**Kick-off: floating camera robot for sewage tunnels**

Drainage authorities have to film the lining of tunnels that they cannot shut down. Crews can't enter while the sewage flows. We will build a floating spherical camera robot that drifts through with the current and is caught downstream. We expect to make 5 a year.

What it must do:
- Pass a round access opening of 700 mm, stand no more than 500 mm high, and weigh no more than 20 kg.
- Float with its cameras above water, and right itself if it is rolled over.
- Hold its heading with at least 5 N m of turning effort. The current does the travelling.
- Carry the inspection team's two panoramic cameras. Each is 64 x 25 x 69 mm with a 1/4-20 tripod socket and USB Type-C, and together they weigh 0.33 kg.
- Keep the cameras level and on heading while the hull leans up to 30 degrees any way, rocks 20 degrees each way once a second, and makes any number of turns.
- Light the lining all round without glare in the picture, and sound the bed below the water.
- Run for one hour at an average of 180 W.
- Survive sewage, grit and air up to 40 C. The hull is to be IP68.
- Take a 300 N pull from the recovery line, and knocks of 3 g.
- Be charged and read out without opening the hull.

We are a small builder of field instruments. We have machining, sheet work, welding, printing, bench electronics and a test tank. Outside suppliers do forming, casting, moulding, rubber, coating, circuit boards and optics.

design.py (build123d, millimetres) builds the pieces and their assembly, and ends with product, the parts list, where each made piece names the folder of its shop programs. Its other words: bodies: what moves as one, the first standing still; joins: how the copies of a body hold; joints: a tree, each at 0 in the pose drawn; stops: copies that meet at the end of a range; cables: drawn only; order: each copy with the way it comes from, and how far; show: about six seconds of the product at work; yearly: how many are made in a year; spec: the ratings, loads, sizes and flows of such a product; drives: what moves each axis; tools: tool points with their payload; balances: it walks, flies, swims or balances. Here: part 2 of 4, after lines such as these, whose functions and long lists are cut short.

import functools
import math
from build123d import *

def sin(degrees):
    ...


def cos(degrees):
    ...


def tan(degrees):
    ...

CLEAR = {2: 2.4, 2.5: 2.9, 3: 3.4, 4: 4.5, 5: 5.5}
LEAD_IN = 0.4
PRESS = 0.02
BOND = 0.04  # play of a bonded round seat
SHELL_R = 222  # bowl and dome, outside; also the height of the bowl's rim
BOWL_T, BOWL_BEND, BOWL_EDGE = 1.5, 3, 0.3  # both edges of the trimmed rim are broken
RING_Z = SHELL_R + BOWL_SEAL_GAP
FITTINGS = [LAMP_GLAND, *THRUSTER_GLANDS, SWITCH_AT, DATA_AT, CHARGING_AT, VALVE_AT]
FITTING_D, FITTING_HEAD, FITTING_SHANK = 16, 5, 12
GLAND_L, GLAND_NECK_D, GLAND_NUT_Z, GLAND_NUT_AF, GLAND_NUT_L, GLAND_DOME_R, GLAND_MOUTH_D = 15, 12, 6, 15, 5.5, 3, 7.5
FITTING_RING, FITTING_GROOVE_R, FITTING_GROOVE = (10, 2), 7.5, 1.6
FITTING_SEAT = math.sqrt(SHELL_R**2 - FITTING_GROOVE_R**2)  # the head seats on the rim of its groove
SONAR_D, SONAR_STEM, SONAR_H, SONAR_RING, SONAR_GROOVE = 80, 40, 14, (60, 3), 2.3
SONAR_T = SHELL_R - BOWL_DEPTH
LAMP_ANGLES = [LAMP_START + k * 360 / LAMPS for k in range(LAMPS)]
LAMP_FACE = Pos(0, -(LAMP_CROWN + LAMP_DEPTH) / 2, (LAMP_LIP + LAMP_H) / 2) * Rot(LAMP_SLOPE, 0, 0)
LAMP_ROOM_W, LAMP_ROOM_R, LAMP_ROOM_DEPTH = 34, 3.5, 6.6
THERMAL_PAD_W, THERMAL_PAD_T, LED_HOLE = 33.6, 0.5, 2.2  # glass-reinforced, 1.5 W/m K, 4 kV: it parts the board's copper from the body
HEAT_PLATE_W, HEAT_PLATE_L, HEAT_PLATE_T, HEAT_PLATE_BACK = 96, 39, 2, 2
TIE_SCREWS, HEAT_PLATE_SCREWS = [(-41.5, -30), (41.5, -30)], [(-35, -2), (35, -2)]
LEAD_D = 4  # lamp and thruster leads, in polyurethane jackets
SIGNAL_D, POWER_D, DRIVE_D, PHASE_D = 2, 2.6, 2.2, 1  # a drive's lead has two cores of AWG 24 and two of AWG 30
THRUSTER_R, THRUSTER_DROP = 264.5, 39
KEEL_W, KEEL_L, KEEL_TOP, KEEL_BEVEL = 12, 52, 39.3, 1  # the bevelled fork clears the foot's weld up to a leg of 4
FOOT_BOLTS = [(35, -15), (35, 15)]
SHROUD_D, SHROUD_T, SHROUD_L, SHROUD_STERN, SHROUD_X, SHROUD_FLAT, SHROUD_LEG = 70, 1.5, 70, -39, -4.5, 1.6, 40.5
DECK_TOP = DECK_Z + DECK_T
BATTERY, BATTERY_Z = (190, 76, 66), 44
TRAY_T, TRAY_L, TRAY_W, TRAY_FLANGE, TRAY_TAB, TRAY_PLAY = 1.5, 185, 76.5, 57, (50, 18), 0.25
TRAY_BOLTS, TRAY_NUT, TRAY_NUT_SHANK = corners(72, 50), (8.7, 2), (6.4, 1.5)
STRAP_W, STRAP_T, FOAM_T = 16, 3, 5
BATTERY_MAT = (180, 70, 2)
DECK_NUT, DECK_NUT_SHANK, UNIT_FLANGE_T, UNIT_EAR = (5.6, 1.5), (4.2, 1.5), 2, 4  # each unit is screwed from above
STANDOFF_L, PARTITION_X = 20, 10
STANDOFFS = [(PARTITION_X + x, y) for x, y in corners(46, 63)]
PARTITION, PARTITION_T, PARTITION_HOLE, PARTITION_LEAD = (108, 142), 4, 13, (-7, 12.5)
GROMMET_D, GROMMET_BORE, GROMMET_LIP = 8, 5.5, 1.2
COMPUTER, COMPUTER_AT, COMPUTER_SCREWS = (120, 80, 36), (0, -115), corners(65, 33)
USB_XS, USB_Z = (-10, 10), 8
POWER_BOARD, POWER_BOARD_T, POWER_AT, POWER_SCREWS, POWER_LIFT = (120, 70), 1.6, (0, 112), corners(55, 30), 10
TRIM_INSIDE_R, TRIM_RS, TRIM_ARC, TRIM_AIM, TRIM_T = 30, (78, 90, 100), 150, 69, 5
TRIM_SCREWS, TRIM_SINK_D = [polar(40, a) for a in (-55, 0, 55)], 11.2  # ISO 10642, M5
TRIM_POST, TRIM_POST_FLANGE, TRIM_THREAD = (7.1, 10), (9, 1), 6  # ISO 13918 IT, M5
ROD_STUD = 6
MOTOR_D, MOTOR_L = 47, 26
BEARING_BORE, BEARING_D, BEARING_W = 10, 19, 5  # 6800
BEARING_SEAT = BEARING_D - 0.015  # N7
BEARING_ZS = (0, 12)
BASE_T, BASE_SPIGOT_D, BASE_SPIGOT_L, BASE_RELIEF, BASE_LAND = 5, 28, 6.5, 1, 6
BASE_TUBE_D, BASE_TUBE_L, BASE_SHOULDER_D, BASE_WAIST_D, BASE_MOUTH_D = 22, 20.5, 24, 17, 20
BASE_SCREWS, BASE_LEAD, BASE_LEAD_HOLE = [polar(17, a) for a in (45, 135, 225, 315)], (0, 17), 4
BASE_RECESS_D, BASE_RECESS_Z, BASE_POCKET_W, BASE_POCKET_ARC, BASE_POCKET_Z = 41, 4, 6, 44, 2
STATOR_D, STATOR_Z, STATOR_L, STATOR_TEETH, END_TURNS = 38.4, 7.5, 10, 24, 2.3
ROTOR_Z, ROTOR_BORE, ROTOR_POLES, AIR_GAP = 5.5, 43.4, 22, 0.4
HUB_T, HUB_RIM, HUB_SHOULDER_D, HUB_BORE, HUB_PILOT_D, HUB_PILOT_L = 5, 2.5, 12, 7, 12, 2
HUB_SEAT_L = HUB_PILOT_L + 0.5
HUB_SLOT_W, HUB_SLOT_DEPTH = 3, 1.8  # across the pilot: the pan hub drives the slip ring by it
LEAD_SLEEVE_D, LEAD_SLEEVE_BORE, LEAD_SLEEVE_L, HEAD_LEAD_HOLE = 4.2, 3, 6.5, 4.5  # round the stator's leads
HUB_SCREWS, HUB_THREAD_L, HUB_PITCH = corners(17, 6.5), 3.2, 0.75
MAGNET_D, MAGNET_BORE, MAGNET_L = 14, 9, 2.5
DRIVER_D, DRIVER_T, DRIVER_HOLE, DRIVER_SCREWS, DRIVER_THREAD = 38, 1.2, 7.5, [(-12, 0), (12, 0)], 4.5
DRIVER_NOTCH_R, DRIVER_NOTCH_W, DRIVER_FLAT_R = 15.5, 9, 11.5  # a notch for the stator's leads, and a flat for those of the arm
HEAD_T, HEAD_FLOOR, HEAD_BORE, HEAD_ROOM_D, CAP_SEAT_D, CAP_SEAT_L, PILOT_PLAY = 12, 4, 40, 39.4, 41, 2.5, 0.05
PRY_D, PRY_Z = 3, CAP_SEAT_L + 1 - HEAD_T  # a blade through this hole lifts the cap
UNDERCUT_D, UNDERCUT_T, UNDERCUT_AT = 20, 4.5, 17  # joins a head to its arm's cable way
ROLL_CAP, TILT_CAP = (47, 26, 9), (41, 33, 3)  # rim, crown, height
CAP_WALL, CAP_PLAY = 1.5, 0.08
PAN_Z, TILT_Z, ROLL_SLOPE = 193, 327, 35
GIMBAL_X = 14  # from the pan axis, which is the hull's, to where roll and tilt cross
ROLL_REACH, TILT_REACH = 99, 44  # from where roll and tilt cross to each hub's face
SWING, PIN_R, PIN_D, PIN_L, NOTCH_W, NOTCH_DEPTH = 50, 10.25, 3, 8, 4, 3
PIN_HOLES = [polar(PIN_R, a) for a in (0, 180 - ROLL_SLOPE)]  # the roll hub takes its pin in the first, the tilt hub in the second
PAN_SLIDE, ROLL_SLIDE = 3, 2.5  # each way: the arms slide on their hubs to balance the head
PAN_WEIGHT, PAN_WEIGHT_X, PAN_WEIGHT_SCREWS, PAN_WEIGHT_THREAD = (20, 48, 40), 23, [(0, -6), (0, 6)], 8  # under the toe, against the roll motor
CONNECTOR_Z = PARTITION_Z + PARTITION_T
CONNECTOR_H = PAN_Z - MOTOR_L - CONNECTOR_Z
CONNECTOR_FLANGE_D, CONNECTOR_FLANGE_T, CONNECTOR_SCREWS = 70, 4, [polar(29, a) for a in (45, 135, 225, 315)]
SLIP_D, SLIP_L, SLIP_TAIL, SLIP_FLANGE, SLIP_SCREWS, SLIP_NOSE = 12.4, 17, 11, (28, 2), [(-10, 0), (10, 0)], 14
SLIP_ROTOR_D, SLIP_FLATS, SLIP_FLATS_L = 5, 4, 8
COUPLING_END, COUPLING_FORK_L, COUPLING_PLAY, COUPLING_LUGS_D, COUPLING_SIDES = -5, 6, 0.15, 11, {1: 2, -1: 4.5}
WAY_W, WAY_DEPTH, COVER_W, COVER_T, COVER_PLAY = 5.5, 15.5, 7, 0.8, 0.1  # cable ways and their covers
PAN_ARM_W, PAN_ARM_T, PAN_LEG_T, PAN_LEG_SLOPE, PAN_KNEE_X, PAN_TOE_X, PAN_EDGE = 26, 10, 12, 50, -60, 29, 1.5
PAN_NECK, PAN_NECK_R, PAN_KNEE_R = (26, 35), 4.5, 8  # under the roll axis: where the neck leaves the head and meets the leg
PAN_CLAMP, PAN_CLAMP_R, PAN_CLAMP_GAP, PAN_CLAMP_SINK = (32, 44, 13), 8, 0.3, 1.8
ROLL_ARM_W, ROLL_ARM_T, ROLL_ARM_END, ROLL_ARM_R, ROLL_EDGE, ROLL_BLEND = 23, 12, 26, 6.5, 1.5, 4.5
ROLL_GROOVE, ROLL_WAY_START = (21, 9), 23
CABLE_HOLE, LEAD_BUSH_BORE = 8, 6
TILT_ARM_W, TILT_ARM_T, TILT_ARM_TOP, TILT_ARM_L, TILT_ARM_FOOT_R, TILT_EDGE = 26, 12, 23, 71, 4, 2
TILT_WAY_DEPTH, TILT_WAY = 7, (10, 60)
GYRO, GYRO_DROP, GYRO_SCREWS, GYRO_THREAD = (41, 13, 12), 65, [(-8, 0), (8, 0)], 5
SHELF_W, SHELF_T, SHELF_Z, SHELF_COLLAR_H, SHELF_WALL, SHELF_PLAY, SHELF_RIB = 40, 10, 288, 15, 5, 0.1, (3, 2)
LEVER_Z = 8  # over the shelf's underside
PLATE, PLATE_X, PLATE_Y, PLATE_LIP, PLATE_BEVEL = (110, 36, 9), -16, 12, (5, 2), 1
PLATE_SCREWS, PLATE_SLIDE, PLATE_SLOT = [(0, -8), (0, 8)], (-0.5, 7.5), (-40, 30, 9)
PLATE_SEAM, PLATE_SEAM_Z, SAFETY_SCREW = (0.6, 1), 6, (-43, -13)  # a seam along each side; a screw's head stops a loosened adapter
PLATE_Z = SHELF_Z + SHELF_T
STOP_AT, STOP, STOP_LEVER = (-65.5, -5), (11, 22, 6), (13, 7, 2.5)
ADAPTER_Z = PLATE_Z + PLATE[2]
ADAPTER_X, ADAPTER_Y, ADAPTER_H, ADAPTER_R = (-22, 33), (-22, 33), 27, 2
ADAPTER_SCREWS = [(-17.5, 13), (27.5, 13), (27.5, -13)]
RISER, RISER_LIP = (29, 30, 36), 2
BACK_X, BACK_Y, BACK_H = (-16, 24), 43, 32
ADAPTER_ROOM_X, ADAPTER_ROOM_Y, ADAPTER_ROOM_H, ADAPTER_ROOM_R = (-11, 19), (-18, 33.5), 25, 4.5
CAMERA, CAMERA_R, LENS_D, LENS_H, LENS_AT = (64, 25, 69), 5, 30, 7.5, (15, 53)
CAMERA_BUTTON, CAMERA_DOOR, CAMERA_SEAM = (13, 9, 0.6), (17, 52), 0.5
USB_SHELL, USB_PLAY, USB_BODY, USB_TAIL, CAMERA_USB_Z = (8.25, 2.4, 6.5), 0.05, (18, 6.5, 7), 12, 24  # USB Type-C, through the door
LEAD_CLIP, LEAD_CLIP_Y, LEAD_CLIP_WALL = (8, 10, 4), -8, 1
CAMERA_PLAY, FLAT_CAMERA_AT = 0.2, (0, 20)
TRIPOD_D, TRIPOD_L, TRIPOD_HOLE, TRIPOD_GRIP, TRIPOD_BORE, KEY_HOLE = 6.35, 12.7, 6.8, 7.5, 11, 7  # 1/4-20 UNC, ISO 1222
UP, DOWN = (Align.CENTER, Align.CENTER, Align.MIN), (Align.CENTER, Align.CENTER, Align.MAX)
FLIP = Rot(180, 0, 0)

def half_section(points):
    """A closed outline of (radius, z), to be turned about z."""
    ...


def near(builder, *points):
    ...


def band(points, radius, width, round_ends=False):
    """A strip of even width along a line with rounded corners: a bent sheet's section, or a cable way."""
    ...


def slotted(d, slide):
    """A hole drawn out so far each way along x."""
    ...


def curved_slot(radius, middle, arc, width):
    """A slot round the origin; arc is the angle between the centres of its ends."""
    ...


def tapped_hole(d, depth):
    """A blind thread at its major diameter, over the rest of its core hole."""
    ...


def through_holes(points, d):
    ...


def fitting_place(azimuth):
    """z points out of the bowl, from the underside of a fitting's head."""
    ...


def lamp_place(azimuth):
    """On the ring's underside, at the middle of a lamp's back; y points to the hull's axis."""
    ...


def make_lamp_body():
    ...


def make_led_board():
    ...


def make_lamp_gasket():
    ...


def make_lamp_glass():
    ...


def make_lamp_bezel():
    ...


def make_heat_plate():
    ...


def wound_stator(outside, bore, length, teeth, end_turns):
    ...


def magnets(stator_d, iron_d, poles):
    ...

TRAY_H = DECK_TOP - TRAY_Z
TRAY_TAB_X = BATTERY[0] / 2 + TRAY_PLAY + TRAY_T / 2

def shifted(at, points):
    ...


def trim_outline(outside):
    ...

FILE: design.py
def make_top_trim_weight():
    with BuildPart() as weight:
        extrude(trim_outline(TRIM_RS[2]), TRIM_T)
        with Locations(*[(*p, TRIM_T) for p in TRIM_SCREWS]):
            CounterSinkHole(CLEAR[5] / 2, TRIM_SINK_D / 2, counter_sink_angle=90)
    return weight.part


def make_battery_tray():
    mid, wall = TRAY_T / 2, (TRAY_W + TRAY_T) / 2
    with BuildPart() as tray:
        hat = [(-TRAY_FLANGE, TRAY_H + mid), (-wall, TRAY_H + mid), (-wall, mid), (wall, mid), (wall, TRAY_H + mid), (TRAY_FLANGE, TRAY_H + mid)]
        extrude(Plane.YZ * band(hat, 1.5 * TRAY_T, TRAY_T), TRAY_L / 2, both=True)
        tabs = [(-TRAY_TAB_X, TRAY_TAB[1]), (-TRAY_TAB_X, mid), (TRAY_TAB_X, mid), (TRAY_TAB_X, TRAY_TAB[1])]
        extrude(Plane.XZ * band(tabs, 1.5 * TRAY_T, TRAY_T), TRAY_TAB[0] / 2, both=True)
        through_holes(TRAY_BOLTS, CLEAR[4])
    return tray.part


def make_battery_strap():
    with BuildPart() as strap:
        with BuildSketch():
            RectangleRounded(STRAP_W, 2 * TRAY_FLANGE, 3)
        extrude(amount=STRAP_T)
        through_holes([(0, y) for x, y in TRAY_BOLTS if x > 0], CLEAR[4])
    return strap.part


def make_battery_pad():
    with BuildPart() as pad:
        with BuildSketch():
            RectangleRounded(STRAP_W, BATTERY[1] - 6, 2)
        extrude(amount=FOAM_T)
    return pad.part


def make_battery_mat():
    with BuildPart() as mat:
        with BuildSketch():
            RectangleRounded(*BATTERY_MAT[:2], 3)
        extrude(amount=BATTERY_MAT[2])
    return mat.part


def make_partition_plate():
    with BuildPart() as plate:
        with BuildSketch():
            with Locations((PARTITION_X, 0)):
                RectangleRounded(*PARTITION, 8)
        extrude(amount=PARTITION_T)
        through_holes([(0, 0)], PARTITION_HOLE)
        through_holes([PARTITION_LEAD], GROMMET_D)
        through_holes(STANDOFFS, CLEAR[4])
        through_holes(CONNECTOR_SCREWS, 4)
        through_holes(SLIP_SCREWS, 2.5)
    return plate.part


def make_power_board():
    with BuildPart() as board:
        with BuildSketch():
            RectangleRounded(*POWER_BOARD, 3)
        extrude(amount=POWER_BOARD_T)
        through_holes(POWER_SCREWS, 3.2)
    return board.part


# ================================================================ Gimbal motor, the same in all three joints
BASE_FRONT = [((BASE_TUBE_D - BOND) / 2 - 0.3, BASE_TUBE_L), ((BASE_TUBE_D - BOND) / 2, BASE_TUBE_L - 0.3), ((BASE_TUBE_D - BOND) / 2, STATOR_Z), (BASE_SHOULDER_D / 2, STATOR_Z),
              (BASE_SHOULDER_D / 2, BASE_T), (MOTOR_D / 2 - LEAD_IN, BASE_T), (MOTOR_D / 2, BASE_T - LEAD_IN)]
BASE_BACK = [(BASE_SPIGOT_D / 2 - LEAD_IN, -BASE_SPIGOT_L), (BASE_SPIGOT_D / 2, LEAD_IN - BASE_SPIGOT_L), (BASE_SPIGOT_D / 2, 0), (MOTOR_D / 2 - LEAD_IN, 0), (MOTOR_D / 2, LEAD_IN)]
BASE_FRONT_BORE = [(BEARING_SEAT / 2 + 0.3, BASE_TUBE_L), (BEARING_SEAT / 2, BASE_TUBE_L - 0.3), (BEARING_SEAT / 2, BEARING_ZS[1]), (BASE_WAIST_D / 2, BEARING_ZS[1])]
BASE_BACK_BORE = [(BASE_MOUTH_D / 2, -BASE_SPIGOT_L), (BASE_MOUTH_D / 2, -0.5), (BEARING_SEAT / 2, 0), (BEARING_SEAT / 2, BEARING_W), (BASE_WAIST_D / 2, BEARING_W)]
HUB_END, HUB_SHOULDER_Z = -HUB_THREAD_L - MAGNET_L, BEARING_ZS[1] + BEARING_W
HUB_SHAFT = [((MAGNET_BORE - BOND) / 2 - 0.3, HUB_END), ((MAGNET_BORE - BOND) / 2, HUB_END + 0.3), ((MAGNET_BORE - BOND) / 2, -HUB_THREAD_L),
             (BEARING_BORE / 2 - 0.3, -HUB_THREAD_L), (BEARING_BORE / 2, 0.3 - HUB_THREAD_L), (BEARING_BORE / 2, HUB_SHOULDER_Z), (HUB_SHOULDER_D / 2, HUB_SHOULDER_Z), (HUB_SHOULDER_D / 2, MOTOR_L - HUB_T),
             ((ROTOR_BORE - BOND) / 2 - LEAD_IN, MOTOR_L - HUB_T), ((ROTOR_BORE - BOND) / 2, MOTOR_L - HUB_T + LEAD_IN), ((ROTOR_BORE - BOND) / 2, MOTOR_L - HUB_RIM), (MOTOR_D / 2, MOTOR_L - HUB_RIM)]
HUB_FACE = [(HUB_PILOT_D / 2 - LEAD_IN, MOTOR_L + HUB_PILOT_L), (HUB_PILOT_D / 2, MOTOR_L + HUB_PILOT_L - LEAD_IN), (HUB_PILOT_D / 2, MOTOR_L), (MOTOR_D / 2 - 0.8, MOTOR_L), (MOTOR_D / 2, MOTOR_L - 0.8)]


def stop_notch():
    """Its round ends meet the pin at the ends of the swing."""
    return curved_slot(PIN_R, 0, 2 * SWING - math.degrees((NOTCH_W - PIN_D) / PIN_R), NOTCH_W)


def winding_recess():
    with BuildSketch() as recess:
        Circle(BASE_RECESS_D / 2)
        Circle(BASE_SHOULDER_D / 2, mode=Mode.SUBTRACT)
    return recess.sketch


def lead_pocket():
    return curved_slot(BASE_LEAD[1], 90, BASE_POCKET_ARC, BASE_POCKET_W)


def make_motor_base():
    with BuildPart() as base:
        revolve(half_section([*BASE_FRONT, *BASE_BACK[::-1], *BASE_BACK_BORE, *BASE_FRONT_BORE[::-1]]), Axis.Z)
        with Locations(*[(0, side * (BASE_SPIGOT_D + BASE_LAND) / 2, -BASE_SPIGOT_L) for side in (-1, 1)]):  # the board stands on two lands only
            Box(MOTOR_D, BASE_SPIGOT_D, BASE_RELIEF, align=UP, mode=Mode.SUBTRACT)
        extrude(Pos(0, 0, BASE_TUBE_L) * stop_notch(), NOTCH_DEPTH, dir=(0, 0, -1), mode=Mode.SUBTRACT)
        for outline, floor in ((winding_recess(), BASE_RECESS_Z), (lead_pocket(), BASE_POCKET_Z)):
            extrude(Pos(0, 0, floor) * outline, BASE_T - floor, dir=(0, 0, 1), mode=Mode.SUBTRACT)
        through_holes(BASE_SCREWS, 2.5)
        through_holes([BASE_LEAD], BASE_LEAD_HOLE)
        with Locations(*[Pos(*p, -BASE_SPIGOT_L) * FLIP for p in DRIVER_SCREWS]):
            tapped_hole(2, DRIVER_THREAD)
    return base.part


def make_motor_hub():
    end, bore = MOTOR_L + HUB_PILOT_L, HUB_BORE / 2
    with BuildPart() as hub:
        revolve(half_section([(bore, HUB_END), *HUB_SHAFT, *HUB_FACE[::-1], (bore + 0.5, end), (bore, end - 0.5)]), Axis.Z)
        with Locations((0, 0, end)):
            Box(2 * HUB_PILOT_D, HUB_SLOT_W, HUB_SLOT_DEPTH, align=DOWN, mode=Mode.SUBTRACT)
        through_holes(HUB_SCREWS, 3)
        through_holes(PIN_HOLES, PIN_D - PRESS)
    return hub.part


def make_gimbal_stator():
    return wound_stator(STATOR_D, BASE_TUBE_D, STATOR_L, STATOR_TEETH, END_TURNS)


def make_gimbal_rotor():
    with BuildPart() as rotor:
        add(tube(MOTOR_D, ROTOR_BORE, MOTOR_L - HUB_RIM - ROTOR_Z))
        extrude(Pos(0, 0, STATOR_Z - ROTOR_Z) * magnets(STATOR_D, ROTOR_BORE, ROTOR_POLES), STATOR_L)
    return rotor.part


def make_driver_board():
    with BuildPart() as board:
        with BuildSketch():
            Circle(DRIVER_D / 2)
            with Locations((0, DRIVER_NOTCH_R)):
                RectangleRounded(DRIVER_NOTCH_W, DRIVER_D, 1.5, align=(Align.CENTER, Align.MIN), mode=Mode.SUBTRACT)
            with Locations((0, -DRIVER_FLAT_R)):
                Rectangle(DRIVER_D, DRIVER_D, align=(Align.CENTER, Align.MAX), mode=Mode.SUBTRACT)
            Circle(DRIVER_HOLE / 2, mode=Mode.SUBTRACT)
            Rectangle(DRIVER_HOLE, DRIVER_D, align=(Align.CENTER, Align.MAX), mode=Mode.SUBTRACT)  # the board goes on and comes off over the laid leads
        extrude(amount=DRIVER_T)
        through_holes(DRIVER_SCREWS, 2.2)
    return board.part


def cap_outline(rim, crown, height):
    seat = (CAP_SEAT_D - CAP_PLAY) / 2
    spigot = [(seat - 0.3, -CAP_SEAT_L), (seat, 0.3 - CAP_SEAT_L)]
    if rim <= CAP_SEAT_D:
        return [*spigot, (seat, 0.5), (crown / 2, height)]
    return [(seat - 0.3, 0.2 - CAP_SEAT_L), (seat, 0.5 - CAP_SEAT_L), (seat, 0), (rim / 2, 0), (rim / 2, 1.5), (crown / 2, height)]


def cap_hollow(rim, crown, height):
    mouth, start = CAP_SEAT_D / 2 - CAP_WALL, cap_outline(rim, crown, height)[0][1]
    return [(mouth, start), (mouth, height / 3 - 1), (crown / 2 - 1, height - CAP_WALL)]


def motor_cap(rim, crown, height):
    outline, hollow = cap_outline(rim, crown, height), cap_hollow(rim, crown, height)
    with BuildPart() as cap:
        revolve(half_section([*outline, (0, height), (0, height - CAP_WALL), *hollow[::-1]]), Axis.Z)
    return cap.part


def make_roll_cap():
    return motor_cap(*ROLL_CAP)


def make_tilt_cap():
    return motor_cap(*TILT_CAP)


def head_room(pry_side):
    """What is cut from an arm's head to take a motor's base, its screws, its driver board and its cap; z as in the motor."""
    pilot, seat = (BASE_SPIGOT_D + PILOT_PLAY) / 2, CAP_SEAT_D / 2
    with BuildPart() as room:
        revolve(half_section([(0, 0), (pilot, 0), (pilot, -HEAD_FLOOR), (HEAD_ROOM_D / 2, -HEAD_FLOOR), (HEAD_ROOM_D / 2, CAP_SEAT_L - HEAD_T), (seat, CAP_SEAT_L - HEAD_T),
                              (seat, LEAD_IN - HEAD_T), (seat + LEAD_IN, -HEAD_T), (0, -HEAD_T)]), Axis.Z)
        with Locations(*BASE_SCREWS):
            Cylinder(CLEAR[2.5] / 2, HEAD_FLOOR, align=DOWN)
        with Locations(BASE_LEAD):
            Cylinder(HEAD_LEAD_HOLE / 2, HEAD_FLOOR, align=DOWN)
        with Locations((0, -UNDERCUT_AT, -HEAD_FLOOR - 0.5)):
            Cylinder(UNDERCUT_D / 2, UNDERCUT_T, align=DOWN)
        with Locations(Pos(0, 0, PRY_Z) * Rot(0, 90 * pry_side, 0)):
            Cylinder(PRY_D / 2, MOTOR_D, align=UP)
    return room.part


def hub_seat(depth, slide=0):
    """What is cut for a hub's pilot, and for the cables behind it; z into the arm, which slides along x."""
    pilot = HUB_PILOT_D + PILOT_PLAY
    with BuildPart() as seat:
        extrude(slotted(pilot, slide), HUB_SEAT_L)
        extrude(slotted(pilot + 2 * LEAD_IN, slide), LEAD_IN, taper=45)
        extrude(slotted(CABLE_HOLE, slide), depth)
    return seat.part


# ================================================================ Gimbal links
CONNECTOR_OUTSIDE = [(MOTOR_D / 2 - LEAD_IN, CONNECTOR_H), (MOTOR_D / 2, CONNECTOR_H - LEAD_IN), (MOTOR_D / 2, CONNECTOR_FLANGE_T + 1), (MOTOR_D / 2 + 1, CONNECTOR_FLANGE_T),
                     (CONNECTOR_FLANGE_D / 2 - LEAD_IN, CONNECTOR_FLANGE_T), (CONNECTOR_FLANGE_D / 2, CONNECTOR_FLANGE_T - LEAD_IN)]
CONNECTOR_BORE = [(HEAD_BORE / 2 + LEAD_IN, 0), (HEAD_BORE / 2, LEAD_IN), (HEAD_BORE / 2, CONNECTOR_H - HEAD_FLOOR), ((BASE_SPIGOT_D + PILOT_PLAY) / 2, CONNECTOR_H - HEAD_FLOOR),
                  ((BASE_SPIGOT_D + PILOT_PLAY) / 2, CONNECTOR_H)]


def make_gimbal_connector():
    with BuildPart() as connector:
        revolve(half_section([*CONNECTOR_OUTSIDE, (CONNECTOR_FLANGE_D / 2, 0), *CONNECTOR_BORE]), Axis.Z)
        through_holes(CONNECTOR_SCREWS, CLEAR[4])
        through_holes(BASE_SCREWS, CLEAR[2.5])
        through_holes([BASE_LEAD], HEAD_LEAD_HOLE)
    return connector.part


COUPLING_TOP, COUPLING_R, COUPLING_BORE = MOTOR_L + HUB_PILOT_L, HUB_BORE / 2 - COUPLING_PLAY, SLIP_ROTOR_D + 2 * COUPLING_PLAY
COUPLING_FORK_W, COUPLING_LUG_W = SLIP_FLATS + COUPLING_PLAY, HUB_SLOT_W - COUPLING_PLAY
COUPLING_OUTLINE = [(COUPLING_R - 0.2, COUPLING_END), (COUPLING_R, COUPLING_END + 0.2), (COUPLING_R, COUPLING_TOP - HUB_SLOT_DEPTH), (COUPLING_LUGS_D / 2, COUPLING_TOP - HUB_SLOT_DEPTH)]


def make_slip_ring_coupling():
    """It slides down over the leads into the pan shaft, until its fork is on the rotor's flats and its lugs lie in the hub's slot; the pan arm keeps it there. z as in the motor."""
    root = COUPLING_END + COUPLING_FORK_L - 0.5
    inside = [(COUPLING_BORE / 2, COUPLING_TOP), (COUPLING_BORE / 2, root), (0, root), (0, COUPLING_END + COUPLING_BORE / 2), (COUPLING_BORE / 2, COUPLING_END)]
    with BuildPart() as coupling:
        revolve(half_section([*COUPLING_OUTLINE, (COUPLING_LUGS_D / 2, COUPLING_TOP), *inside]), Axis.Z)
        with Locations((0, 0, COUPLING_END)):
            Box(COUPLING_FORK_W, HUB_BORE, COUPLING_FORK_L, align=UP, mode=Mode.SUBTRACT)
        for side, depth in COUPLING_SIDES.items():  # two lugs are left of the collar; the leads turn out on the deeper side
            with Locations((side * (COUPLING_LUG_W + COUPLING_LUGS_D) / 2, 0, COUPLING_TOP)):
                Box(COUPLING_LUGS_D, COUPLING_LUGS_D, depth, align=DOWN, mode=Mode.SUBTRACT)
    return coupling.part


# The pan arm lies on the pan hub's face, with its origin under the tilt axis. Its head carries the roll motor.
ROLL_BASE = Pos(0, 0, TILT_Z - PAN_Z) * Rot(0, -ROLL_SLOPE, 0) * Location(Plane((-ROLL_REACH - MOTOR_L, 0, 0), (0, 1, 0), (1, 0, 0)))
PAN_HEAD_START = 21.5  # under the roll axis: the head is wider than the arm from here up


def beside_head(along, under):
    """x and z of the place that lies so far along the roll axis from the motor's back, and so far under it."""
    p = (ROLL_BASE * Pos(0, -under, along)).position
    return p.X, p.Z


def on_leg(inward, under):
    """x and z of the place on the sloping leg that lies so far inside its back, and so far under the roll axis."""
    x, z = PAN_KNEE_X + inward / sin(PAN_LEG_SLOPE), 0
    run = (sin(ROLL_SLOPE) * x + cos(ROLL_SLOPE) * (TILT_Z - PAN_Z) - under) / sin(ROLL_SLOPE + PAN_LEG_SLOPE)
    return x - run * cos(PAN_LEG_SLOPE), z + run * sin(PAN_LEG_SLOPE)


def at_knee(inward, z):
    return PAN_KNEE_X + inward / sin(PAN_LEG_SLOPE) - z / tan(PAN_LEG_SLOPE), z


def pan_leg_outline():
    """The line that the rounded edges follow; it runs out beyond the neck, in front and behind."""
    neck, heel = Vector(on_leg(0, PAN_NECK[1])), Vector(beside_head(-HEAD_T, PAN_NECK[0]))
    run_out = tuple(heel + (heel - neck).normalized() * 6)[:2]
    with BuildSketch() as outline:
        Polygon((PAN_TOE_X, 0), (PAN_TOE_X, PAN_ARM_T), at_knee(PAN_LEG_T, PAN_ARM_T), on_leg(PAN_LEG_T, PAN_HEAD_START - 6), beside_head(-2 * HEAD_T, PAN_HEAD_START - 6), run_out, tuple(neck)[:2], at_knee(0, 0), align=None)
        fillet(near(outline, at_knee(PAN_LEG_T, PAN_ARM_T), tuple(neck)[:2]), PAN_KNEE_R)
        fillet(near(outline, at_knee(0, 0)), PAN_KNEE_R + PAN_ARM_T / 2)
        fillet(near(outline, (PAN_TOE_X, 0), (PAN_TOE_X, PAN_ARM_T)), 3)
    return outline.sketch


def pan_arm_limits():
    """The head's two faces, and the throat that clears the roll motor."""
    throat = beside_head(0, PAN_NECK[0] + 1)
    with BuildSketch() as limits:
        Polygon(beside_head(0, -MOTOR_D / 2), beside_head(-HEAD_T, -MOTOR_D / 2), beside_head(-HEAD_T, 100), (2 * PAN_TOE_X, -PAN_ARM_T), (2 * PAN_TOE_X, 2 * PAN_ARM_T), beside_head(30, PAN_NECK[0] + 31), throat, align=None)
        fillet(near(limits, throat), PAN_KNEE_R - 1)
    return limits.sketch


def pan_head_outline():
    with BuildSketch() as outline:
        Circle(MOTOR_D / 2)
        Rectangle(PAN_ARM_W, PAN_HEAD_START + 2.5, align=(Align.CENTER, Align.MAX))
        fillet(near(outline, *[(side * PAN_ARM_W / 2, -math.sqrt(MOTOR_D**2 - PAN_ARM_W**2) / 2) for side in (-1, 1)]), PAN_NECK_R)
    return outline.sketch


PAN_WAY = [(PAN_SLIDE + 2 - GIMBAL_X, PAN_ARM_T / 2), at_knee(PAN_LEG_T / 2, PAN_ARM_T / 2), on_leg(PAN_LEG_T / 2, PAN_NECK[1] + 2), beside_head(-HEAD_T / 2, PAN_NECK[0])]
WAY_R, PAN_HOLE_DEPTH = 9, (PAN_ARM_T + WAY_W) / 2 - 0.5
PAN_TOE_SCREWS = shifted((PAN_WEIGHT_X, 0), PAN_WEIGHT_SCREWS)


def make_pan_arm():
    side = Plane.XZ.offset(-PAN_ARM_W / 2)
    with BuildPart() as arm:
        extrude(Plane.XZ * pan_leg_outline(), PAN_ARM_W / 2, both=True)
        fillet(arm.edges().filter_by(Plane.XZ), PAN_EDGE)
        extrude(Plane.XZ * pan_arm_limits(), PAN_ARM_W, both=True, mode=Mode.INTERSECT)
        extrude(ROLL_BASE * pan_head_outline(), -HEAD_T)
        add(ROLL_BASE * head_room(1), mode=Mode.SUBTRACT)
        extrude(side * band(PAN_WAY, WAY_R, WAY_W, True), WAY_DEPTH, dir=(0, -1, 0), mode=Mode.SUBTRACT)
        extrude(side * band(PAN_WAY, WAY_R, COVER_W, True), COVER_T, dir=(0, -1, 0), mode=Mode.SUBTRACT)
        add(Pos(-GIMBAL_X, 0) * hub_seat(PAN_HOLE_DEPTH, PAN_SLIDE), mode=Mode.SUBTRACT)
        through_holes(PAN_TOE_SCREWS, CLEAR[3])
    return arm.part


def make_pan_weight():
    with BuildPart() as weight:
        Box(*PAN_WEIGHT, align=DOWN)
        with Locations(*PAN_WEIGHT_SCREWS):
            tapped_hole(3, PAN_WEIGHT_THREAD)
    return weight.part


def way_cover(line):
    with BuildPart() as cover:
        extrude(band(line, WAY_R, COVER_W - 2 * COVER_PLAY, True), COVER_T, dir=(0, 0, 1))
    return cover.part


def make_pan_arm_cover():
    return way_cover(PAN_WAY)


PAN_CLAMP_SCREWS = [(y, x) for x, y in HUB_SCREWS]


def make_pan_clamp():
    with BuildPart() as clamp:
        with BuildSketch(Plane.XY.offset(PAN_CLAMP_GAP)):
            RectangleRounded(*PAN_CLAMP[:2], PAN_CLAMP_R)
        extrude(amount=PAN_CLAMP[2] - PAN_CLAMP_GAP)
        fillet(clamp.faces().sort_by(Axis.Z)[-1].edges(), PAN_EDGE)
        Box(2 * PAN_CLAMP[0], PAN_ARM_W + 0.2, PAN_ARM_T, align=UP, mode=Mode.SUBTRACT)
        through_holes(PAN_CLAMP_SCREWS, CLEAR[3])
        with Locations(*[(*p, PAN_CLAMP[2]) for p in PAN_CLAMP_SCREWS]):
            Cylinder(3, PAN_CLAMP_SINK, align=DOWN, mode=Mode.SUBTRACT)
    return clamp.part


# The roll arm's origin is where roll and tilt cross: x along the roll axis, y along the tilt axis.
TILT_BACK = -TILT_REACH - MOTOR_L
TILT_BASE = Location(Plane((0, TILT_BACK, 0), (0, 0, 1), (0, 1, 0)))
ROLL_HUB_FACE = Location(Plane((-ROLL_REACH, 0, 0), (0, 1, 0), (1, 0, 0)))
ROLL_WAY = [(-ROLL_REACH + ROLL_ARM_T / 2, -ROLL_WAY_START), (-ROLL_REACH + ROLL_ARM_T / 2, TILT_BACK - HEAD_T / 2), (-UNDERCUT_AT - UNDERCUT_D / 2 + 0.5, TILT_BACK - HEAD_T / 2)]


def roll_arm_side():
    with BuildSketch() as outline:
        Circle(MOTOR_D / 2)
        Rectangle(ROLL_REACH, ROLL_ARM_W, align=(Align.MAX, Align.CENTER))
        fillet(near(outline, *[(-MOTOR_D / 2, side * ROLL_ARM_W / 2) for side in (-1, 1)]), ROLL_BLEND)
    return outline.sketch


def roll_arm_plan():
    inside = (-ROLL_REACH + ROLL_ARM_T, TILT_BACK)
    with BuildSketch() as outline:
        Polygon((-ROLL_REACH, TILT_BACK - HEAD_T), (MOTOR_D / 2, TILT_BACK - HEAD_T), (MOTOR_D / 2, TILT_BACK), inside, (inside[0], ROLL_ARM_END), (-ROLL_REACH, ROLL_ARM_END), align=None)
        fillet(near(outline, inside), ROLL_ARM_R)
        fillet(near(outline, (inside[0], ROLL_ARM_END)), ROLL_ARM_R)
    return outline.sketch


def roll_arm_slots():
    with BuildSketch() as slots:
        with Locations(*HUB_SCREWS):
            SlotCenterToCenter(2 * ROLL_SLIDE, CLEAR[3])
    return slots.sketch


def make_roll_arm():
    underside = Plane.XY.offset(-ROLL_ARM_W / 2)
    with BuildPart() as arm:
        extrude(Plane.XZ.offset(HEAD_T - TILT_BACK) * roll_arm_side(), TILT_BACK - HEAD_T - ROLL_ARM_END)
        fillet(arm.faces().sort_by(Axis.Y)[0].edges(), ROLL_EDGE)
        extrude(roll_arm_plan(), MOTOR_D, both=True, mode=Mode.INTERSECT)
        add(TILT_BASE * head_room(-1), mode=Mode.SUBTRACT)
        extrude(underside * band(ROLL_WAY, WAY_R, WAY_W, True), WAY_DEPTH, dir=(0, 0, 1), mode=Mode.SUBTRACT)
        extrude(underside * band(ROLL_WAY, WAY_R, COVER_W, True), COVER_T, dir=(0, 0, 1), mode=Mode.SUBTRACT)
        extrude(ROLL_HUB_FACE * band([(0, 0), (-ROLL_GROOVE[0], 0)], 0, WAY_W, True), ROLL_GROOVE[1], dir=(1, 0, 0), mode=Mode.SUBTRACT)
        add(ROLL_HUB_FACE * hub_seat(ROLL_GROOVE[1], ROLL_SLIDE), mode=Mode.SUBTRACT)
        extrude(ROLL_HUB_FACE * roll_arm_slots(), ROLL_ARM_T, dir=(1, 0, 0), mode=Mode.SUBTRACT)
    return arm.part


def make_roll_arm_cover():
    return way_cover(ROLL_WAY)

# The tilt arm stands on the tilt hub's face, and hangs along +x.
TILT_WAY_LINE = [(TILT_WAY[0], 0), (TILT_WAY[1] - GYRO[1] / 2, 0)]
TILT_GYRO_SCREWS = [(GYRO_DROP, x) for x, _ in GYRO_SCREWS]


def tilt_arm_outline():
    with BuildSketch() as outline:
        with Locations((TILT_ARM_W / 2 - TILT_ARM_TOP, 0)):
            Circle(TILT_ARM_W / 2)
            Rectangle(TILT_ARM_L + TILT_ARM_TOP - TILT_ARM_W / 2, TILT_ARM_W, align=(Align.MIN, Align.CENTER))
        fillet(outline.vertices().group_by(Axis.X)[-1], TILT_ARM_FOOT_R)
    return outline.sketch


def make_tilt_arm():
    inner = Plane.XY.offset(TILT_ARM_T)
    with BuildPart() as arm:
        extrude(tilt_arm_outline(), TILT_ARM_T)
        fillet(arm.edges().filter_by(Plane.XY), TILT_EDGE)
        add(hub_seat(TILT_ARM_T), mode=Mode.SUBTRACT)
        extrude(inner * band([(0, 0), (TILT_WAY[1], 0)], 0, WAY_W, True), TILT_WAY_DEPTH, dir=(0, 0, -1), mode=Mode.SUBTRACT)
        extrude(inner * band(TILT_WAY_LINE, 0, COVER_W, True), COVER_T, dir=(0, 0, -1), mode=Mode.SUBTRACT)
        through_holes(HUB_SCREWS, CLEAR[3])
        with Locations(*[(*p, TILT_ARM_T) for p in TILT_GYRO_SCREWS]):
            tapped_hole(2.5, GYRO_THREAD)
    return arm.part


def make_tilt_arm_cover():
    return way_cover(TILT_WAY_LINE)


# Shelf, plate and adapter lie level, with their origins under the plate's middle line.
SHELF_ARM_Y = -TILT_REACH + TILT_ARM_T / 2 - PLATE_Y
SHELF_Y = (SHELF_ARM_Y - TILT_ARM_T / 2 - SHELF_WALL, PLATE[1] / 2 + SHELF_PLAY + SHELF_RIB[0])
SHELF_COLLAR_L = TILT_ARM_T + 2 * SHELF_WALL


def shelf_outline():
    with BuildSketch() as outline:
        with Locations((0, SHELF_Y[0])):
            RectangleRounded(SHELF_W, SHELF_Y[1] - SHELF_Y[0], 3, align=(Align.CENTER, Align.MIN))
    return outline.sketch


def shelf_eye():
    with BuildSketch() as eye:
        with Locations((0, SHELF_ARM_Y)):
            RectangleRounded(TILT_ARM_W + 2 * SHELF_PLAY, TILT_ARM_T + 2 * SHELF_PLAY, TILT_EDGE + SHELF_PLAY)
    return eye.sketch


def shelf_slots():
    """The plate slides in them to balance the cameras, and is clamped from below."""
    with BuildSketch() as slots:
        with Locations(*shifted((sum(PLATE_SLIDE) / 2, 0), PLATE_SCREWS)):
            SlotCenterToCenter(PLATE_SLIDE[1] - PLATE_SLIDE[0], CLEAR[4])
    return slots.sketch


def make_camera_shelf():
    with BuildPart() as shelf:
        extrude(shelf_outline(), SHELF_COLLAR_H)
        with Locations((0, SHELF_Y[0] + SHELF_COLLAR_L, SHELF_T + SHELF_RIB[1])):
            Box(2 * SHELF_W, 2 * SHELF_W, SHELF_T, align=(Align.CENTER, Align.MIN, Align.MIN), mode=Mode.SUBTRACT)
        with Locations((0, 0, SHELF_T)):  # the plate slides between two ribs
            Box(2 * SHELF_W, PLATE[1] + 2 * SHELF_PLAY, SHELF_T, align=UP, mode=Mode.SUBTRACT)
        extrude(shelf_eye(), SHELF_COLLAR_H, mode=Mode.SUBTRACT)
        extrude(shelf_slots(), SHELF_T, mode=Mode.SUBTRACT)
        with Locations(Pos(0, SHELF_ARM_Y, LEVER_Z) * Rot(0, 90, 0)):
            Cylinder(2, SHELF_W, align=UP, mode=Mode.SUBTRACT)
    return shelf.part


def make_camera_plate():
    with BuildPart() as plate:
        with Locations((PLATE_X, 0)):
            Box(PLATE[0], PLATE[1], PLATE[2] + PLATE_LIP[1], align=UP)
        fillet(plate.edges().filter_by(Axis.Z), 2)
        chamfer(plate.faces().sort_by(Axis.Z)[0].edges(), PLATE_BEVEL)
        with Locations((PLATE_X + PLATE[0] / 2 - PLATE_LIP[0], 0, PLATE[2])):
            Box(2 * PLATE[0], 2 * PLATE[1], PLATE[2], align=(Align.MAX, Align.CENTER, Align.MIN), mode=Mode.SUBTRACT)
        with BuildSketch():
            with Locations((PLATE_SLOT[0], 0)):
                SlotOverall(*PLATE_SLOT[1:])
        extrude(amount=PLATE[2], mode=Mode.SUBTRACT)
        with Locations(*[(PLATE_X, side * PLATE[1] / 2, PLATE_SEAM_Z) for side in (-1, 1)]):
            Box(PLATE[0], 2 * PLATE_SEAM[0], PLATE_SEAM[1], align=UP, mode=Mode.SUBTRACT)
        through_holes([*ADAPTER_SCREWS, STOP_AT, SAFETY_SCREW], 3)
        through_holes(PLATE_SCREWS, 4)
    return plate.part


def make_plate_stop():
    with BuildPart() as stop:
        Box(*STOP, align=UP)
        fillet(stop.edges().filter_by(Axis.Z), 2)
        with BuildSketch(Plane.XZ.offset(STOP_LEVER[1] / 2)) as lever:  # finger tab for sliding the plate
            tip, top = -STOP[0] / 2 - STOP_LEVER[0], STOP[2] + STOP_LEVER[2]
            Polygon((STOP[0] / 2, STOP[2] - 1), (STOP[0] / 2, top), (tip, top), (tip, top - 5.5), (tip + 5, top - 5.5), (tip + 8, STOP[2]), (-STOP[0] / 2, STOP[2]), (-STOP[0] / 2, STOP[2] - 1), align=None)
            fillet(near(lever, (tip, top), (tip, top - 5.5), (tip + 5, top - 5.5)), 1)
        extrude(amount=STOP_LEVER[1] / 2, both=True)
        through_holes([(0, 0)], CLEAR[3])
        with Locations((0, 0, STOP[2])):
            Cylinder(3.1, STOP[2], align=UP, mode=Mode.SUBTRACT)
    return stop.part


def block(xs, ys, radius):
    with BuildSketch() as outline:
        with Locations((xs[0], ys[0])):
            RectangleRounded(xs[1] - xs[0], ys[1] - ys[0], radius, align=Align.MIN)
    return outline.sketch


def adapter_outline():
    with BuildSketch() as outline:
        add(block(ADAPTER_X, ADAPTER_Y, ADAPTER_R))
        add(block(BACK_X, (0, BACK_Y), ADAPTER_R))
        fillet(near(outline, *[(x, ADAPTER_Y[1]) for x in BACK_X]), 3.5)
    return outline.sketch


def riser_outline():
    return block((-RISER[0] / 2, RISER[0] / 2), (-RISER[1] / 2, RISER[1] / 2), ADAPTER_R)


def back_outline():
    return block(BACK_X, (ADAPTER_Y[1] + 3.5, BACK_Y), ADAPTER_R)


FLAT_CAMERA = Pos(FLAT_CAMERA_AT[0], BACK_Y - RISER_LIP, FLAT_CAMERA_AT[1]) * Rot(-90, 0, 180)
UPRIGHT_CAMERA = Pos(0, 0, RISER[2]) * Rot(0, 0, 90)
CAMERA_SOCKET = Pos(CAMERA[0] / 2, 0, CAMERA_USB_Z) * Rot(0, 90, 0)  # z out of the door, x to the camera's foot
CLIP = Pos(ADAPTER_X[0], LEAD_CLIP_Y, FLAT_CAMERA_AT[1]) * Rot(0, -90, 0)


def make_camera_adapter():
    with BuildPart() as adapter:
        extrude(adapter_outline(), ADAPTER_H)
        extrude(riser_outline(), RISER[2] + RISER_LIP)
        extrude(back_outline(), BACK_H)
        extrude(block(ADAPTER_ROOM_X, ADAPTER_ROOM_Y, ADAPTER_ROOM_R), ADAPTER_ROOM_H, mode=Mode.SUBTRACT)
        with Locations(UPRIGHT_CAMERA):  # each camera is clocked by a lip
            Box(CAMERA[0], CAMERA[1] + 2 * CAMERA_PLAY, CAMERA[2], align=UP, mode=Mode.SUBTRACT)
        with Locations(FLAT_CAMERA * Pos(0, -CAMERA[1] / 2 - CAMERA_PLAY)):
            Box(CAMERA[0], 2 * CAMERA[1], CAMERA[2], align=(Align.CENTER, Align.MIN, Align.MIN), mode=Mode.SUBTRACT)
        with Locations(UPRIGHT_CAMERA, FLAT_CAMERA):
            Cylinder(TRIPOD_HOLE / 2, TRIPOD_GRIP, align=DOWN, mode=Mode.SUBTRACT)
        Cylinder(TRIPOD_BORE / 2, RISER[2] - TRIPOD_GRIP, align=UP, mode=Mode.SUBTRACT)
        with Locations(FLAT_CAMERA * Pos(0, 0, -BACK_Y)):  # for the key
            Cylinder(KEY_HOLE / 2, BACK_Y, align=DOWN, mode=Mode.SUBTRACT)
        through_holes(ADAPTER_SCREWS, CLEAR[3])
    return adapter.part


# ================================================================ Bought parts
def tube(outside, bore, length):
    with BuildPart() as ring:
        Cylinder(outside / 2, length, align=UP)
        Cylinder(bore / 2, length, align=UP, mode=Mode.SUBTRACT)
    return ring.part


def hexagon(across_flats, bore, length):
    with BuildPart() as nut:
        with BuildSketch():
            RegularPolygon(across_flats / 2, 6, major_radius=False)
            Circle(bore / 2, mode=Mode.SUBTRACT)
        extrude(amount=length)
    return nut.part


HEADS = {"ISO4762": {2.5: (4.5, 2.5, 2), 3: (5.5, 3, 2.5), 4: (7, 4, 3), 5: (8.5, 5, 4)},  # diameter, height, socket
         "ISO7380": {2.5: (4.7, 1.4, 1.5), 3: (5.7, 1.65, 2), 4: (7.6, 2.2, 2.5), 5: (9.5, 2.75, 3)},
         "ISO7045": {2: (4, 1.6, 1.3), 3: (5.6, 2.4, 2)},
         "UNC": {TRIPOD_D: (9.5, 6.35, 4.8)}}


def make_screw(standard, d, length):
    head, height, socket = HEADS[standard][d]
    with BuildPart() as screw:
        Cylinder(head / 2, height, align=UP)
        fillet(screw.faces().sort_by(Axis.Z)[-1].edges(), height * (0.1 if standard in ("ISO4762", "UNC") else 0.6))
        Cylinder(d / 2, length, align=DOWN)
        with BuildSketch(Plane.XY.offset(height)):
            RegularPolygon(socket / 2, 6, major_radius=False)
        extrude(amount=-0.55 * height, mode=Mode.SUBTRACT)
    return screw.part


def make_trim_screw():
    """M5 x 20, countersunk; its face is the origin."""
    with BuildPart() as screw:
        Cone(2.5, TRIM_SINK_D / 2, TRIM_SINK_D / 2 - 2.5, align=DOWN)
        Cylinder(2.5, 20, align=DOWN)
        with BuildSketch():
            RegularPolygon(1.5, 6, major_radius=False)
        extrude(amount=-2, mode=Mode.SUBTRACT)
    return screw.part


def make_set_screw():
    with BuildPart() as screw:
        Cylinder(1.5, 3, align=DOWN)
        chamfer(screw.faces().sort_by(Axis.Z)[0].edges(), 0.35)
    return screw.part


POST_M = 4  # thread, major diameter
POST_L = 20  # length
POST_AF = 7  # width across flats
POST_DEPTH = 10.0  # thread depth from each end; half of L where it runs right through
BOARD_M = 3  # thread, major diameter
BOARD_L = 10  # length
BOARD_AF = 5.5  # width across flats
BOARD_DEPTH = 5.0  # thread depth from each end; half of L where it runs right through


def make_post_standoff():
    up = (Align.CENTER, Align.CENTER, Align.MIN)
    with BuildPart() as standoff:
        Cylinder(0.59 * POST_AF, POST_L, align=up)
        chamfer(standoff.edges().filter_by(GeomType.CIRCLE), 0.08 * POST_AF)  # turned ends, which cut the hexagon's corners
        with BuildSketch():
            RegularPolygon(POST_AF / 2, 6, major_radius=False, rotation=30)
        extrude(amount=POST_L, mode=Mode.INTERSECT)
        with Locations((0, 0, 0), (0, 0, POST_L - POST_DEPTH)):
            Cylinder(POST_M / 2, POST_DEPTH, align=up, mode=Mode.SUBTRACT)  # threads, at their major diameter
    return standoff.part


def make_board_standoff():
    up = (Align.CENTER, Align.CENTER, Align.MIN)
    with BuildPart() as standoff:
        Cylinder(0.59 * BOARD_AF, BOARD_L, align=up)
        chamfer(standoff.edges().filter_by(GeomType.CIRCLE), 0.08 * BOARD_AF)  # turned ends, which cut the hexagon's corners
        with BuildSketch():
            RegularPolygon(BOARD_AF / 2, 6, major_radius=False, rotation=30)
        extrude(amount=BOARD_L, mode=Mode.INTERSECT)
        with Locations((0, 0, 0), (0, 0, BOARD_L - BOARD_DEPTH)):
            Cylinder(BOARD_M / 2, BOARD_DEPTH, align=up, mode=Mode.SUBTRACT)  # threads, at their major diameter
    return standoff.part


def broaching_nut(d, body, shank):
    with BuildPart() as nut:
        Cylinder(body[0] / 2, body[1], align=DOWN)
        Cylinder(shank[0] / 2, shank[1], align=UP)  # its knurl cuts into the deck
        through_holes([(0, 0)], d)
    return nut.part


def make_trim_post():
    with BuildPart() as post:
        for d, height in (TRIM_POST, TRIM_POST_FLANGE):
            Cylinder(d / 2, height, align=UP)
        with Locations((0, 0, TRIM_POST[1])):
            tapped_hole(5, TRIM_THREAD)
    return post.part


def make_stop_pin():
    with BuildPart() as pin:
        Cylinder(PIN_D / 2, PIN_L, align=UP)
        chamfer(pin.edges().filter_by(GeomType.CIRCLE), 0.3)
    return pin.part


def make_o_ring(bore, cord):
    with BuildPart() as ring:
        Torus((bore + cord) / 2, cord / 2)
    return ring.part


def make_bearing_outer_ring():
    with BuildPart() as ring:
        add(tube(BEARING_D, 16.6, BEARING_W))
        with Locations((0, 0, 0.3)):  # balls between their shields
            add(tube(16.6, 13, BEARING_W - 0.6))
    return ring.part


def fitting(nose_d, nose_h, bore):
    """An M10 hull fitting with an O-ring under its head."""
    with BuildPart() as body:
        revolve(half_section([(0, -FITTING_SHANK), (5, -FITTING_SHANK), (5, FITTING_GROOVE), (FITTING_GROOVE_R, FITTING_GROOVE), (FITTING_GROOVE_R, 0), (FITTING_D / 2, 0), (FITTING_D / 2, FITTING_HEAD - 1), (FITTING_D / 2 - 1, FITTING_HEAD),
                              (nose_d / 2, FITTING_HEAD), (nose_d / 2, nose_h - 1.5), (nose_d / 2 - 1.5, nose_h), (0, nose_h)]), Axis.Z)
        if bore:
            through_holes([(0, 0)], bore)
    return body.part


def make_penetrator():
    """A cable gland: its domed nut squeezes a rubber insert onto the lead."""
    with BuildPart() as gland:
        add(fitting(GLAND_NECK_D, GLAND_L - GLAND_DOME_R, 0))
        with Locations((0, 0, GLAND_NUT_Z)):
            Cylinder(GLAND_NUT_AF / 2 - 0.1, GLAND_L - GLAND_NUT_Z, align=UP)
        fillet(gland.faces().sort_by(Axis.Z)[-1].edges(), GLAND_DOME_R)
        add(Pos(0, 0, GLAND_NUT_Z) * hexagon(GLAND_NUT_AF, LEAD_D, GLAND_NUT_L))
        add(Pos(0, 0, FITTING_GROOVE) * hexagon(FITTING_D + 1, LEAD_D, FITTING_HEAD - FITTING_GROOVE))
        with Locations((0, 0, GLAND_L)):
            Cylinder(GLAND_MOUTH_D / 2, 1, align=DOWN, mode=Mode.SUBTRACT)
        through_holes([(0, 0)], LEAD_D)
    return gland.part


def make_socket():
    return fitting(13.5, 18, 0)


def make_charging_socket():
    return fitting(11, 16, 0)


def make_relief_valve():
    with BuildPart() as valve:
        add(fitting(13, 14, 0))
        with Locations(Pos(0, 0, 9) * Rot(90, 0, 0)):
            Cylinder(1.5, FITTING_D, mode=Mode.SUBTRACT)
    return valve.part


def make_main_switch():
    with BuildPart() as switch:
        add(fitting(12, 12, 0))
        with Locations((0, 0, 11)):
            Box(11, 3.5, 7, align=UP)
    return switch.part


def make_sonar():
    groove = (SONAR_RING[0] / 2 - 0.4, SONAR_RING[0] / 2 + SONAR_RING[1] + 0.6)
    with BuildPart() as sonar:
        revolve(half_section([(0, -SONAR_T), (SONAR_D / 2 - 4, -SONAR_T), (SONAR_D / 2, -1), (SONAR_D / 2, 0), (groove[1], 0), (groove[1], -SONAR_GROOVE), (groove[0], -SONAR_GROOVE), (groove[0], 0),
                              (SONAR_STEM / 2, 0), (SONAR_STEM / 2, SONAR_H), (0, SONAR_H)]), Axis.Z)
    return sonar.part


def case(size, screws=(), fins=0):
    """A cased unit, with a flange for its screws."""
    with BuildPart() as unit:
        Box(*size, align=UP)
        fillet(unit.edges().filter_by(Axis.Z), min(size) / 6)
        if fins:
            with Locations((0, 0, size[2])):
                with GridLocations(size[0] / (fins + 1), 0, fins, 1):
                    Box(size[0] / (fins + 1) / 2, size[1], size[2] / 5, align=DOWN, mode=Mode.SUBTRACT)
        if screws:
            with BuildSketch():
                RectangleRounded(*[max(side, 2 * (reach + UNIT_EAR)) for side, reach in zip(size, max(screws))], 2)
            extrude(amount=UNIT_FLANGE_T)
            through_holes(screws, CLEAR[3])
    return unit.part


def make_battery():
    with BuildPart() as pack:
        Box(*BATTERY, align=UP)
        fillet(pack.edges(), 3)
    return pack.part


def make_computer():
    with BuildPart() as computer:
        add(case(COMPUTER, COMPUTER_SCREWS, 13))
        with Locations(*[(side * COMPUTER[0] / 2, y, 14) for side in (-1, 1) for y in (-22, 0, 22)]):  # its sockets
            Box(4, 15, 9)
        with Locations(*[(x, COMPUTER[1] / 2, USB_Z) for x in USB_XS]):  # and those of the cameras
            Box(14, 4, 7)
    return computer.part


def rod(d, height):
    with BuildPart() as stick:
        Cylinder(5, 14, align=UP)
        Cylinder(d / 2, height, align=UP)
        fillet(stick.faces().sort_by(Axis.Z)[-1].edges(), d / 4)
        Cylinder(1.5, ROD_STUD, align=DOWN)
    return stick.part


def make_grommet():
    with BuildPart() as grommet:
        add(tube(GROMMET_D, GROMMET_BORE, PARTITION_T))
        with Locations((0, 0, -GROMMET_LIP), (0, 0, PARTITION_T)):
            add(tube(GROMMET_D + 2 * GROMMET_LIP, GROMMET_BORE, GROMMET_LIP))
    return grommet.part


def make_slip_ring_body():
    with BuildPart() as body:
        Cylinder(SLIP_D / 2, SLIP_L, align=UP)
        Cylinder(SLIP_D / 2, SLIP_TAIL, align=DOWN)
        with BuildSketch():
            SlotOverall(SLIP_FLANGE[0], SLIP_D + 1)
        extrude(amount=SLIP_FLANGE[1])
        through_holes(SLIP_SCREWS, CLEAR[2.5])
        with Locations((0, 0, SLIP_FLANGE[1])):
            Cylinder(SLIP_ROTOR_D / 2 + 0.05, SLIP_L, align=UP, mode=Mode.SUBTRACT)
    return body.part


def make_slip_ring_rotor():
    length = SLIP_L - SLIP_FLANGE[1] + SLIP_NOSE
    with BuildPart() as rotor:
        with BuildSketch():
            Circle(SLIP_ROTOR_D / 2)
            Rectangle(SLIP_FLATS, SLIP_D, mode=Mode.INTERSECT)
        extrude(amount=length)
        Cylinder(SLIP_ROTOR_D / 2, length - SLIP_FLATS_L, align=UP)
    return rotor.part


def make_cradle_imu():
    with BuildPart() as unit:
        Box(*GYRO, align=UP)
        fillet(unit.edges().filter_by(Axis.Z), 3)
        through_holes(GYRO_SCREWS, CLEAR[2.5])
    return unit.part


def make_clamp_lever():
    """Its stud's tip is the origin."""
    with BuildPart() as lever:
        revolve(half_section([(0, 0), (1.6, 0), (2, 0.4), (2, 10), (4, 10), (5, 11), (5, 17), (4.3, 17.5), (4.3, 18.5), (5, 19), (5, 21), (0, 21)]), Axis.Z)
        with BuildSketch(Plane.XY.offset(13)):
            with Locations((8.5, 0)):
                SlotOverall(21, 4)
        extrude(amount=8)
    return lever.part


def make_camera():
    """It stands on its tripod socket, with a capped fisheye lens on each broad side."""
    with BuildPart() as camera:
        Box(*CAMERA, align=UP)
        fillet(camera.edges().filter_by(Axis.Y), CAMERA_R)
        fillet(camera.faces().filter_by(Axis.Y).edges(), 2)
        for side in (-1, 1):
            lens = Plane((-side * LENS_AT[0], side * CAMERA[1] / 2, LENS_AT[1]), z_dir=(0, side, 0))
            with BuildSketch(Plane(lens.origin, lens.z_dir, lens.x_dir)):
                with BuildLine():
                    Polyline((LENS_H - 3, LENS_D / 2 - 2), (3.5, LENS_D / 2 - 1.5), (3.5, LENS_D / 2), (-3, LENS_D / 2), (-3, 0), (LENS_H, 0))
                    TangentArc((LENS_H, 0), (LENS_H - 3, LENS_D / 2 - 2), tangent=(0, 1))
                make_face()
            revolve(axis=Axis(lens.origin, lens.z_dir))
        with Locations((0, -CAMERA[1] / 2, 16)):  # screen
            Box(CAMERA[0] - 12, 0.6, 22, mode=Mode.SUBTRACT)
        shutter = Plane((-LENS_AT[0], 0, CAMERA[2]))
        mode_button, door = (Plane((side * CAMERA[0] / 2, 0, z), (0, 0, 1), (side, 0, 0)) for side, z in ((-1, LENS_AT[1]), (1, CAMERA[2] / 2)))
        with BuildSketch(shutter, mode_button):
            RectangleRounded(*CAMERA_BUTTON[:2], 2)
        extrude(amount=CAMERA_BUTTON[2])
        with BuildSketch(door):  # seam of the door over its battery and its USB socket
            RectangleRounded(CAMERA_DOOR[1], CAMERA_DOOR[0], 2)
            RectangleRounded(CAMERA_DOOR[1] - 2 * CAMERA_SEAM, CAMERA_DOOR[0] - 2 * CAMERA_SEAM, 2 - CAMERA_SEAM, mode=Mode.SUBTRACT)
        extrude(amount=-CAMERA_SEAM, mode=Mode.SUBTRACT)
        with BuildSketch(Plane(CAMERA_SOCKET)):
            SlotOverall(USB_SHELL[0] + 2 * USB_PLAY, USB_SHELL[1] + 2 * USB_PLAY)
        extrude(amount=-USB_SHELL[2], mode=Mode.SUBTRACT)
        Cylinder(TRIPOD_D / 2, 6.5, align=UP, mode=Mode.SUBTRACT)
    return camera.part


def make_camera_plug():
    """Angled: its lead leaves along x."""
    with BuildPart() as usb:
        with Locations((USB_TAIL - USB_BODY[0] / 2, 0)):
            Box(*USB_BODY, align=UP)
        fillet(usb.edges().filter_by(Axis.Z), 1.5)
        with BuildSketch():
            SlotOverall(*USB_SHELL[:2])
        extrude(amount=-USB_SHELL[2])
    return usb.part


def make_lead_clip():
    """It holds the two camera leads side by side."""
    with BuildPart() as clip:
        Box(*LEAD_CLIP, align=UP)
        with Locations((0, 0, LEAD_CLIP_WALL)):
            Box(2 * SIGNAL_D + 0.2, LEAD_CLIP[1], SIGNAL_D, align=UP, mode=Mode.SUBTRACT)
            Box(0.8 * SIGNAL_D, *LEAD_CLIP[1:], align=UP, mode=Mode.SUBTRACT)
    return clip.part


# ================================================================ Places
HULL = Pos(0, 0, SHELL_R)
FITTING_PLACES = [HULL * fitting_place(a) for a in FITTINGS]
FITTING_NUT_Z = math.sqrt((SHELL_R - BOWL_T) ** 2 - (7 / cos(30)) ** 2) - FITTING_SEAT
LAMP_PLACES = [Pos(0, 0, RING_Z) * lamp_place(a) for a in LAMP_ANGLES]
FACES = [place * LAMP_FACE for place in LAMP_PLACES]
LED_BOARDS = [place * Pos(0, 0, THERMAL_PAD_T - LAMP_ROOM_DEPTH) for place in FACES]
SADDLES = [place * Pos(*p, -HEAT_PLATE_T) * FLIP for place in LAMP_PLACES for p in TIE_SCREWS]
THRUSTERS = [Location(Plane((side * THRUSTER_R * cos(THRUSTER_DROP), 0, SHELL_R - THRUSTER_R * sin(THRUSTER_DROP)), (-side * cos(THRUSTER_DROP), 0, sin(THRUSTER_DROP)), (0, 1, 0))) for side in (1, -1)]
LEG_Y = KEEL_W / 2 + SHROUD_T
FOOT_BOLT_PLACES = [place * Pos(x, 0, z) * Rot(-90 * side, 0, 0) for place, side in zip(THRUSTERS, (1, -1)) for x, z in FOOT_BOLTS]
FLOOR_Z = SONAR_T + BOWL_T
LEAK_AT, TRIM = (0, -38, FLOOR_Z), Pos(0, 0, FLOOR_Z) * Rot(0, 0, TRIM_AIM)
POWER = Pos(*POWER_AT, DECK_TOP + POWER_LIFT)
STRAP_Z = DECK_TOP + TRAY_T
STRAP_XS = sorted({x for x, _ in TRAY_BOLTS})

GIMBAL = Pos(GIMBAL_X, 0, 0)
PAN_ARM = GIMBAL * Pos(0, 0, PAN_Z)
CONNECTOR = Pos(0, 0, CONNECTOR_Z)
ROLL_ARM = GIMBAL * Pos(0, 0, TILT_Z) * Rot(0, -ROLL_SLOPE, 0)
TILT_ARM = Location(Plane((GIMBAL_X, -TILT_REACH, TILT_Z), (0, 0, -1), (0, 1, 0)))
BASES = [Pos(0, 0, PAN_Z - MOTOR_L) * Rot(0, 0, 180), PAN_ARM * ROLL_BASE, ROLL_ARM * TILT_BASE]  # pan, roll, tilt
HUBS = [BASES[0] * Rot(0, 0, 90), BASES[1], TILT_ARM * Pos(0, 0, -MOTOR_L)]
DRIVERS = [place * Pos(0, 0, -BASE_SPIGOT_L) * Rot(0, 180, 0) for place in BASES]
CRADLE_IMU = TILT_ARM * Pos(GYRO_DROP, 0, TILT_ARM_T) * Rot(0, 0, 90)
SHELF, CAMERA_PLATE, ADAPTER = (GIMBAL * Pos(0, PLATE_Y, z) for z in (SHELF_Z, PLATE_Z, ADAPTER_Z))
CAMERAS = [ADAPTER * UPRIGHT_CAMERA, ADAPTER * FLAT_CAMERA]

if __name__ == "__main__":
    lamp_body, led_board, lamp_gasket, lamp_glass, bezel, heat_plate = make_lamp_body(), make_led_board(), make_lamp_gasket(), make_lamp_glass(), make_lamp_bezel(), make_heat_plate()
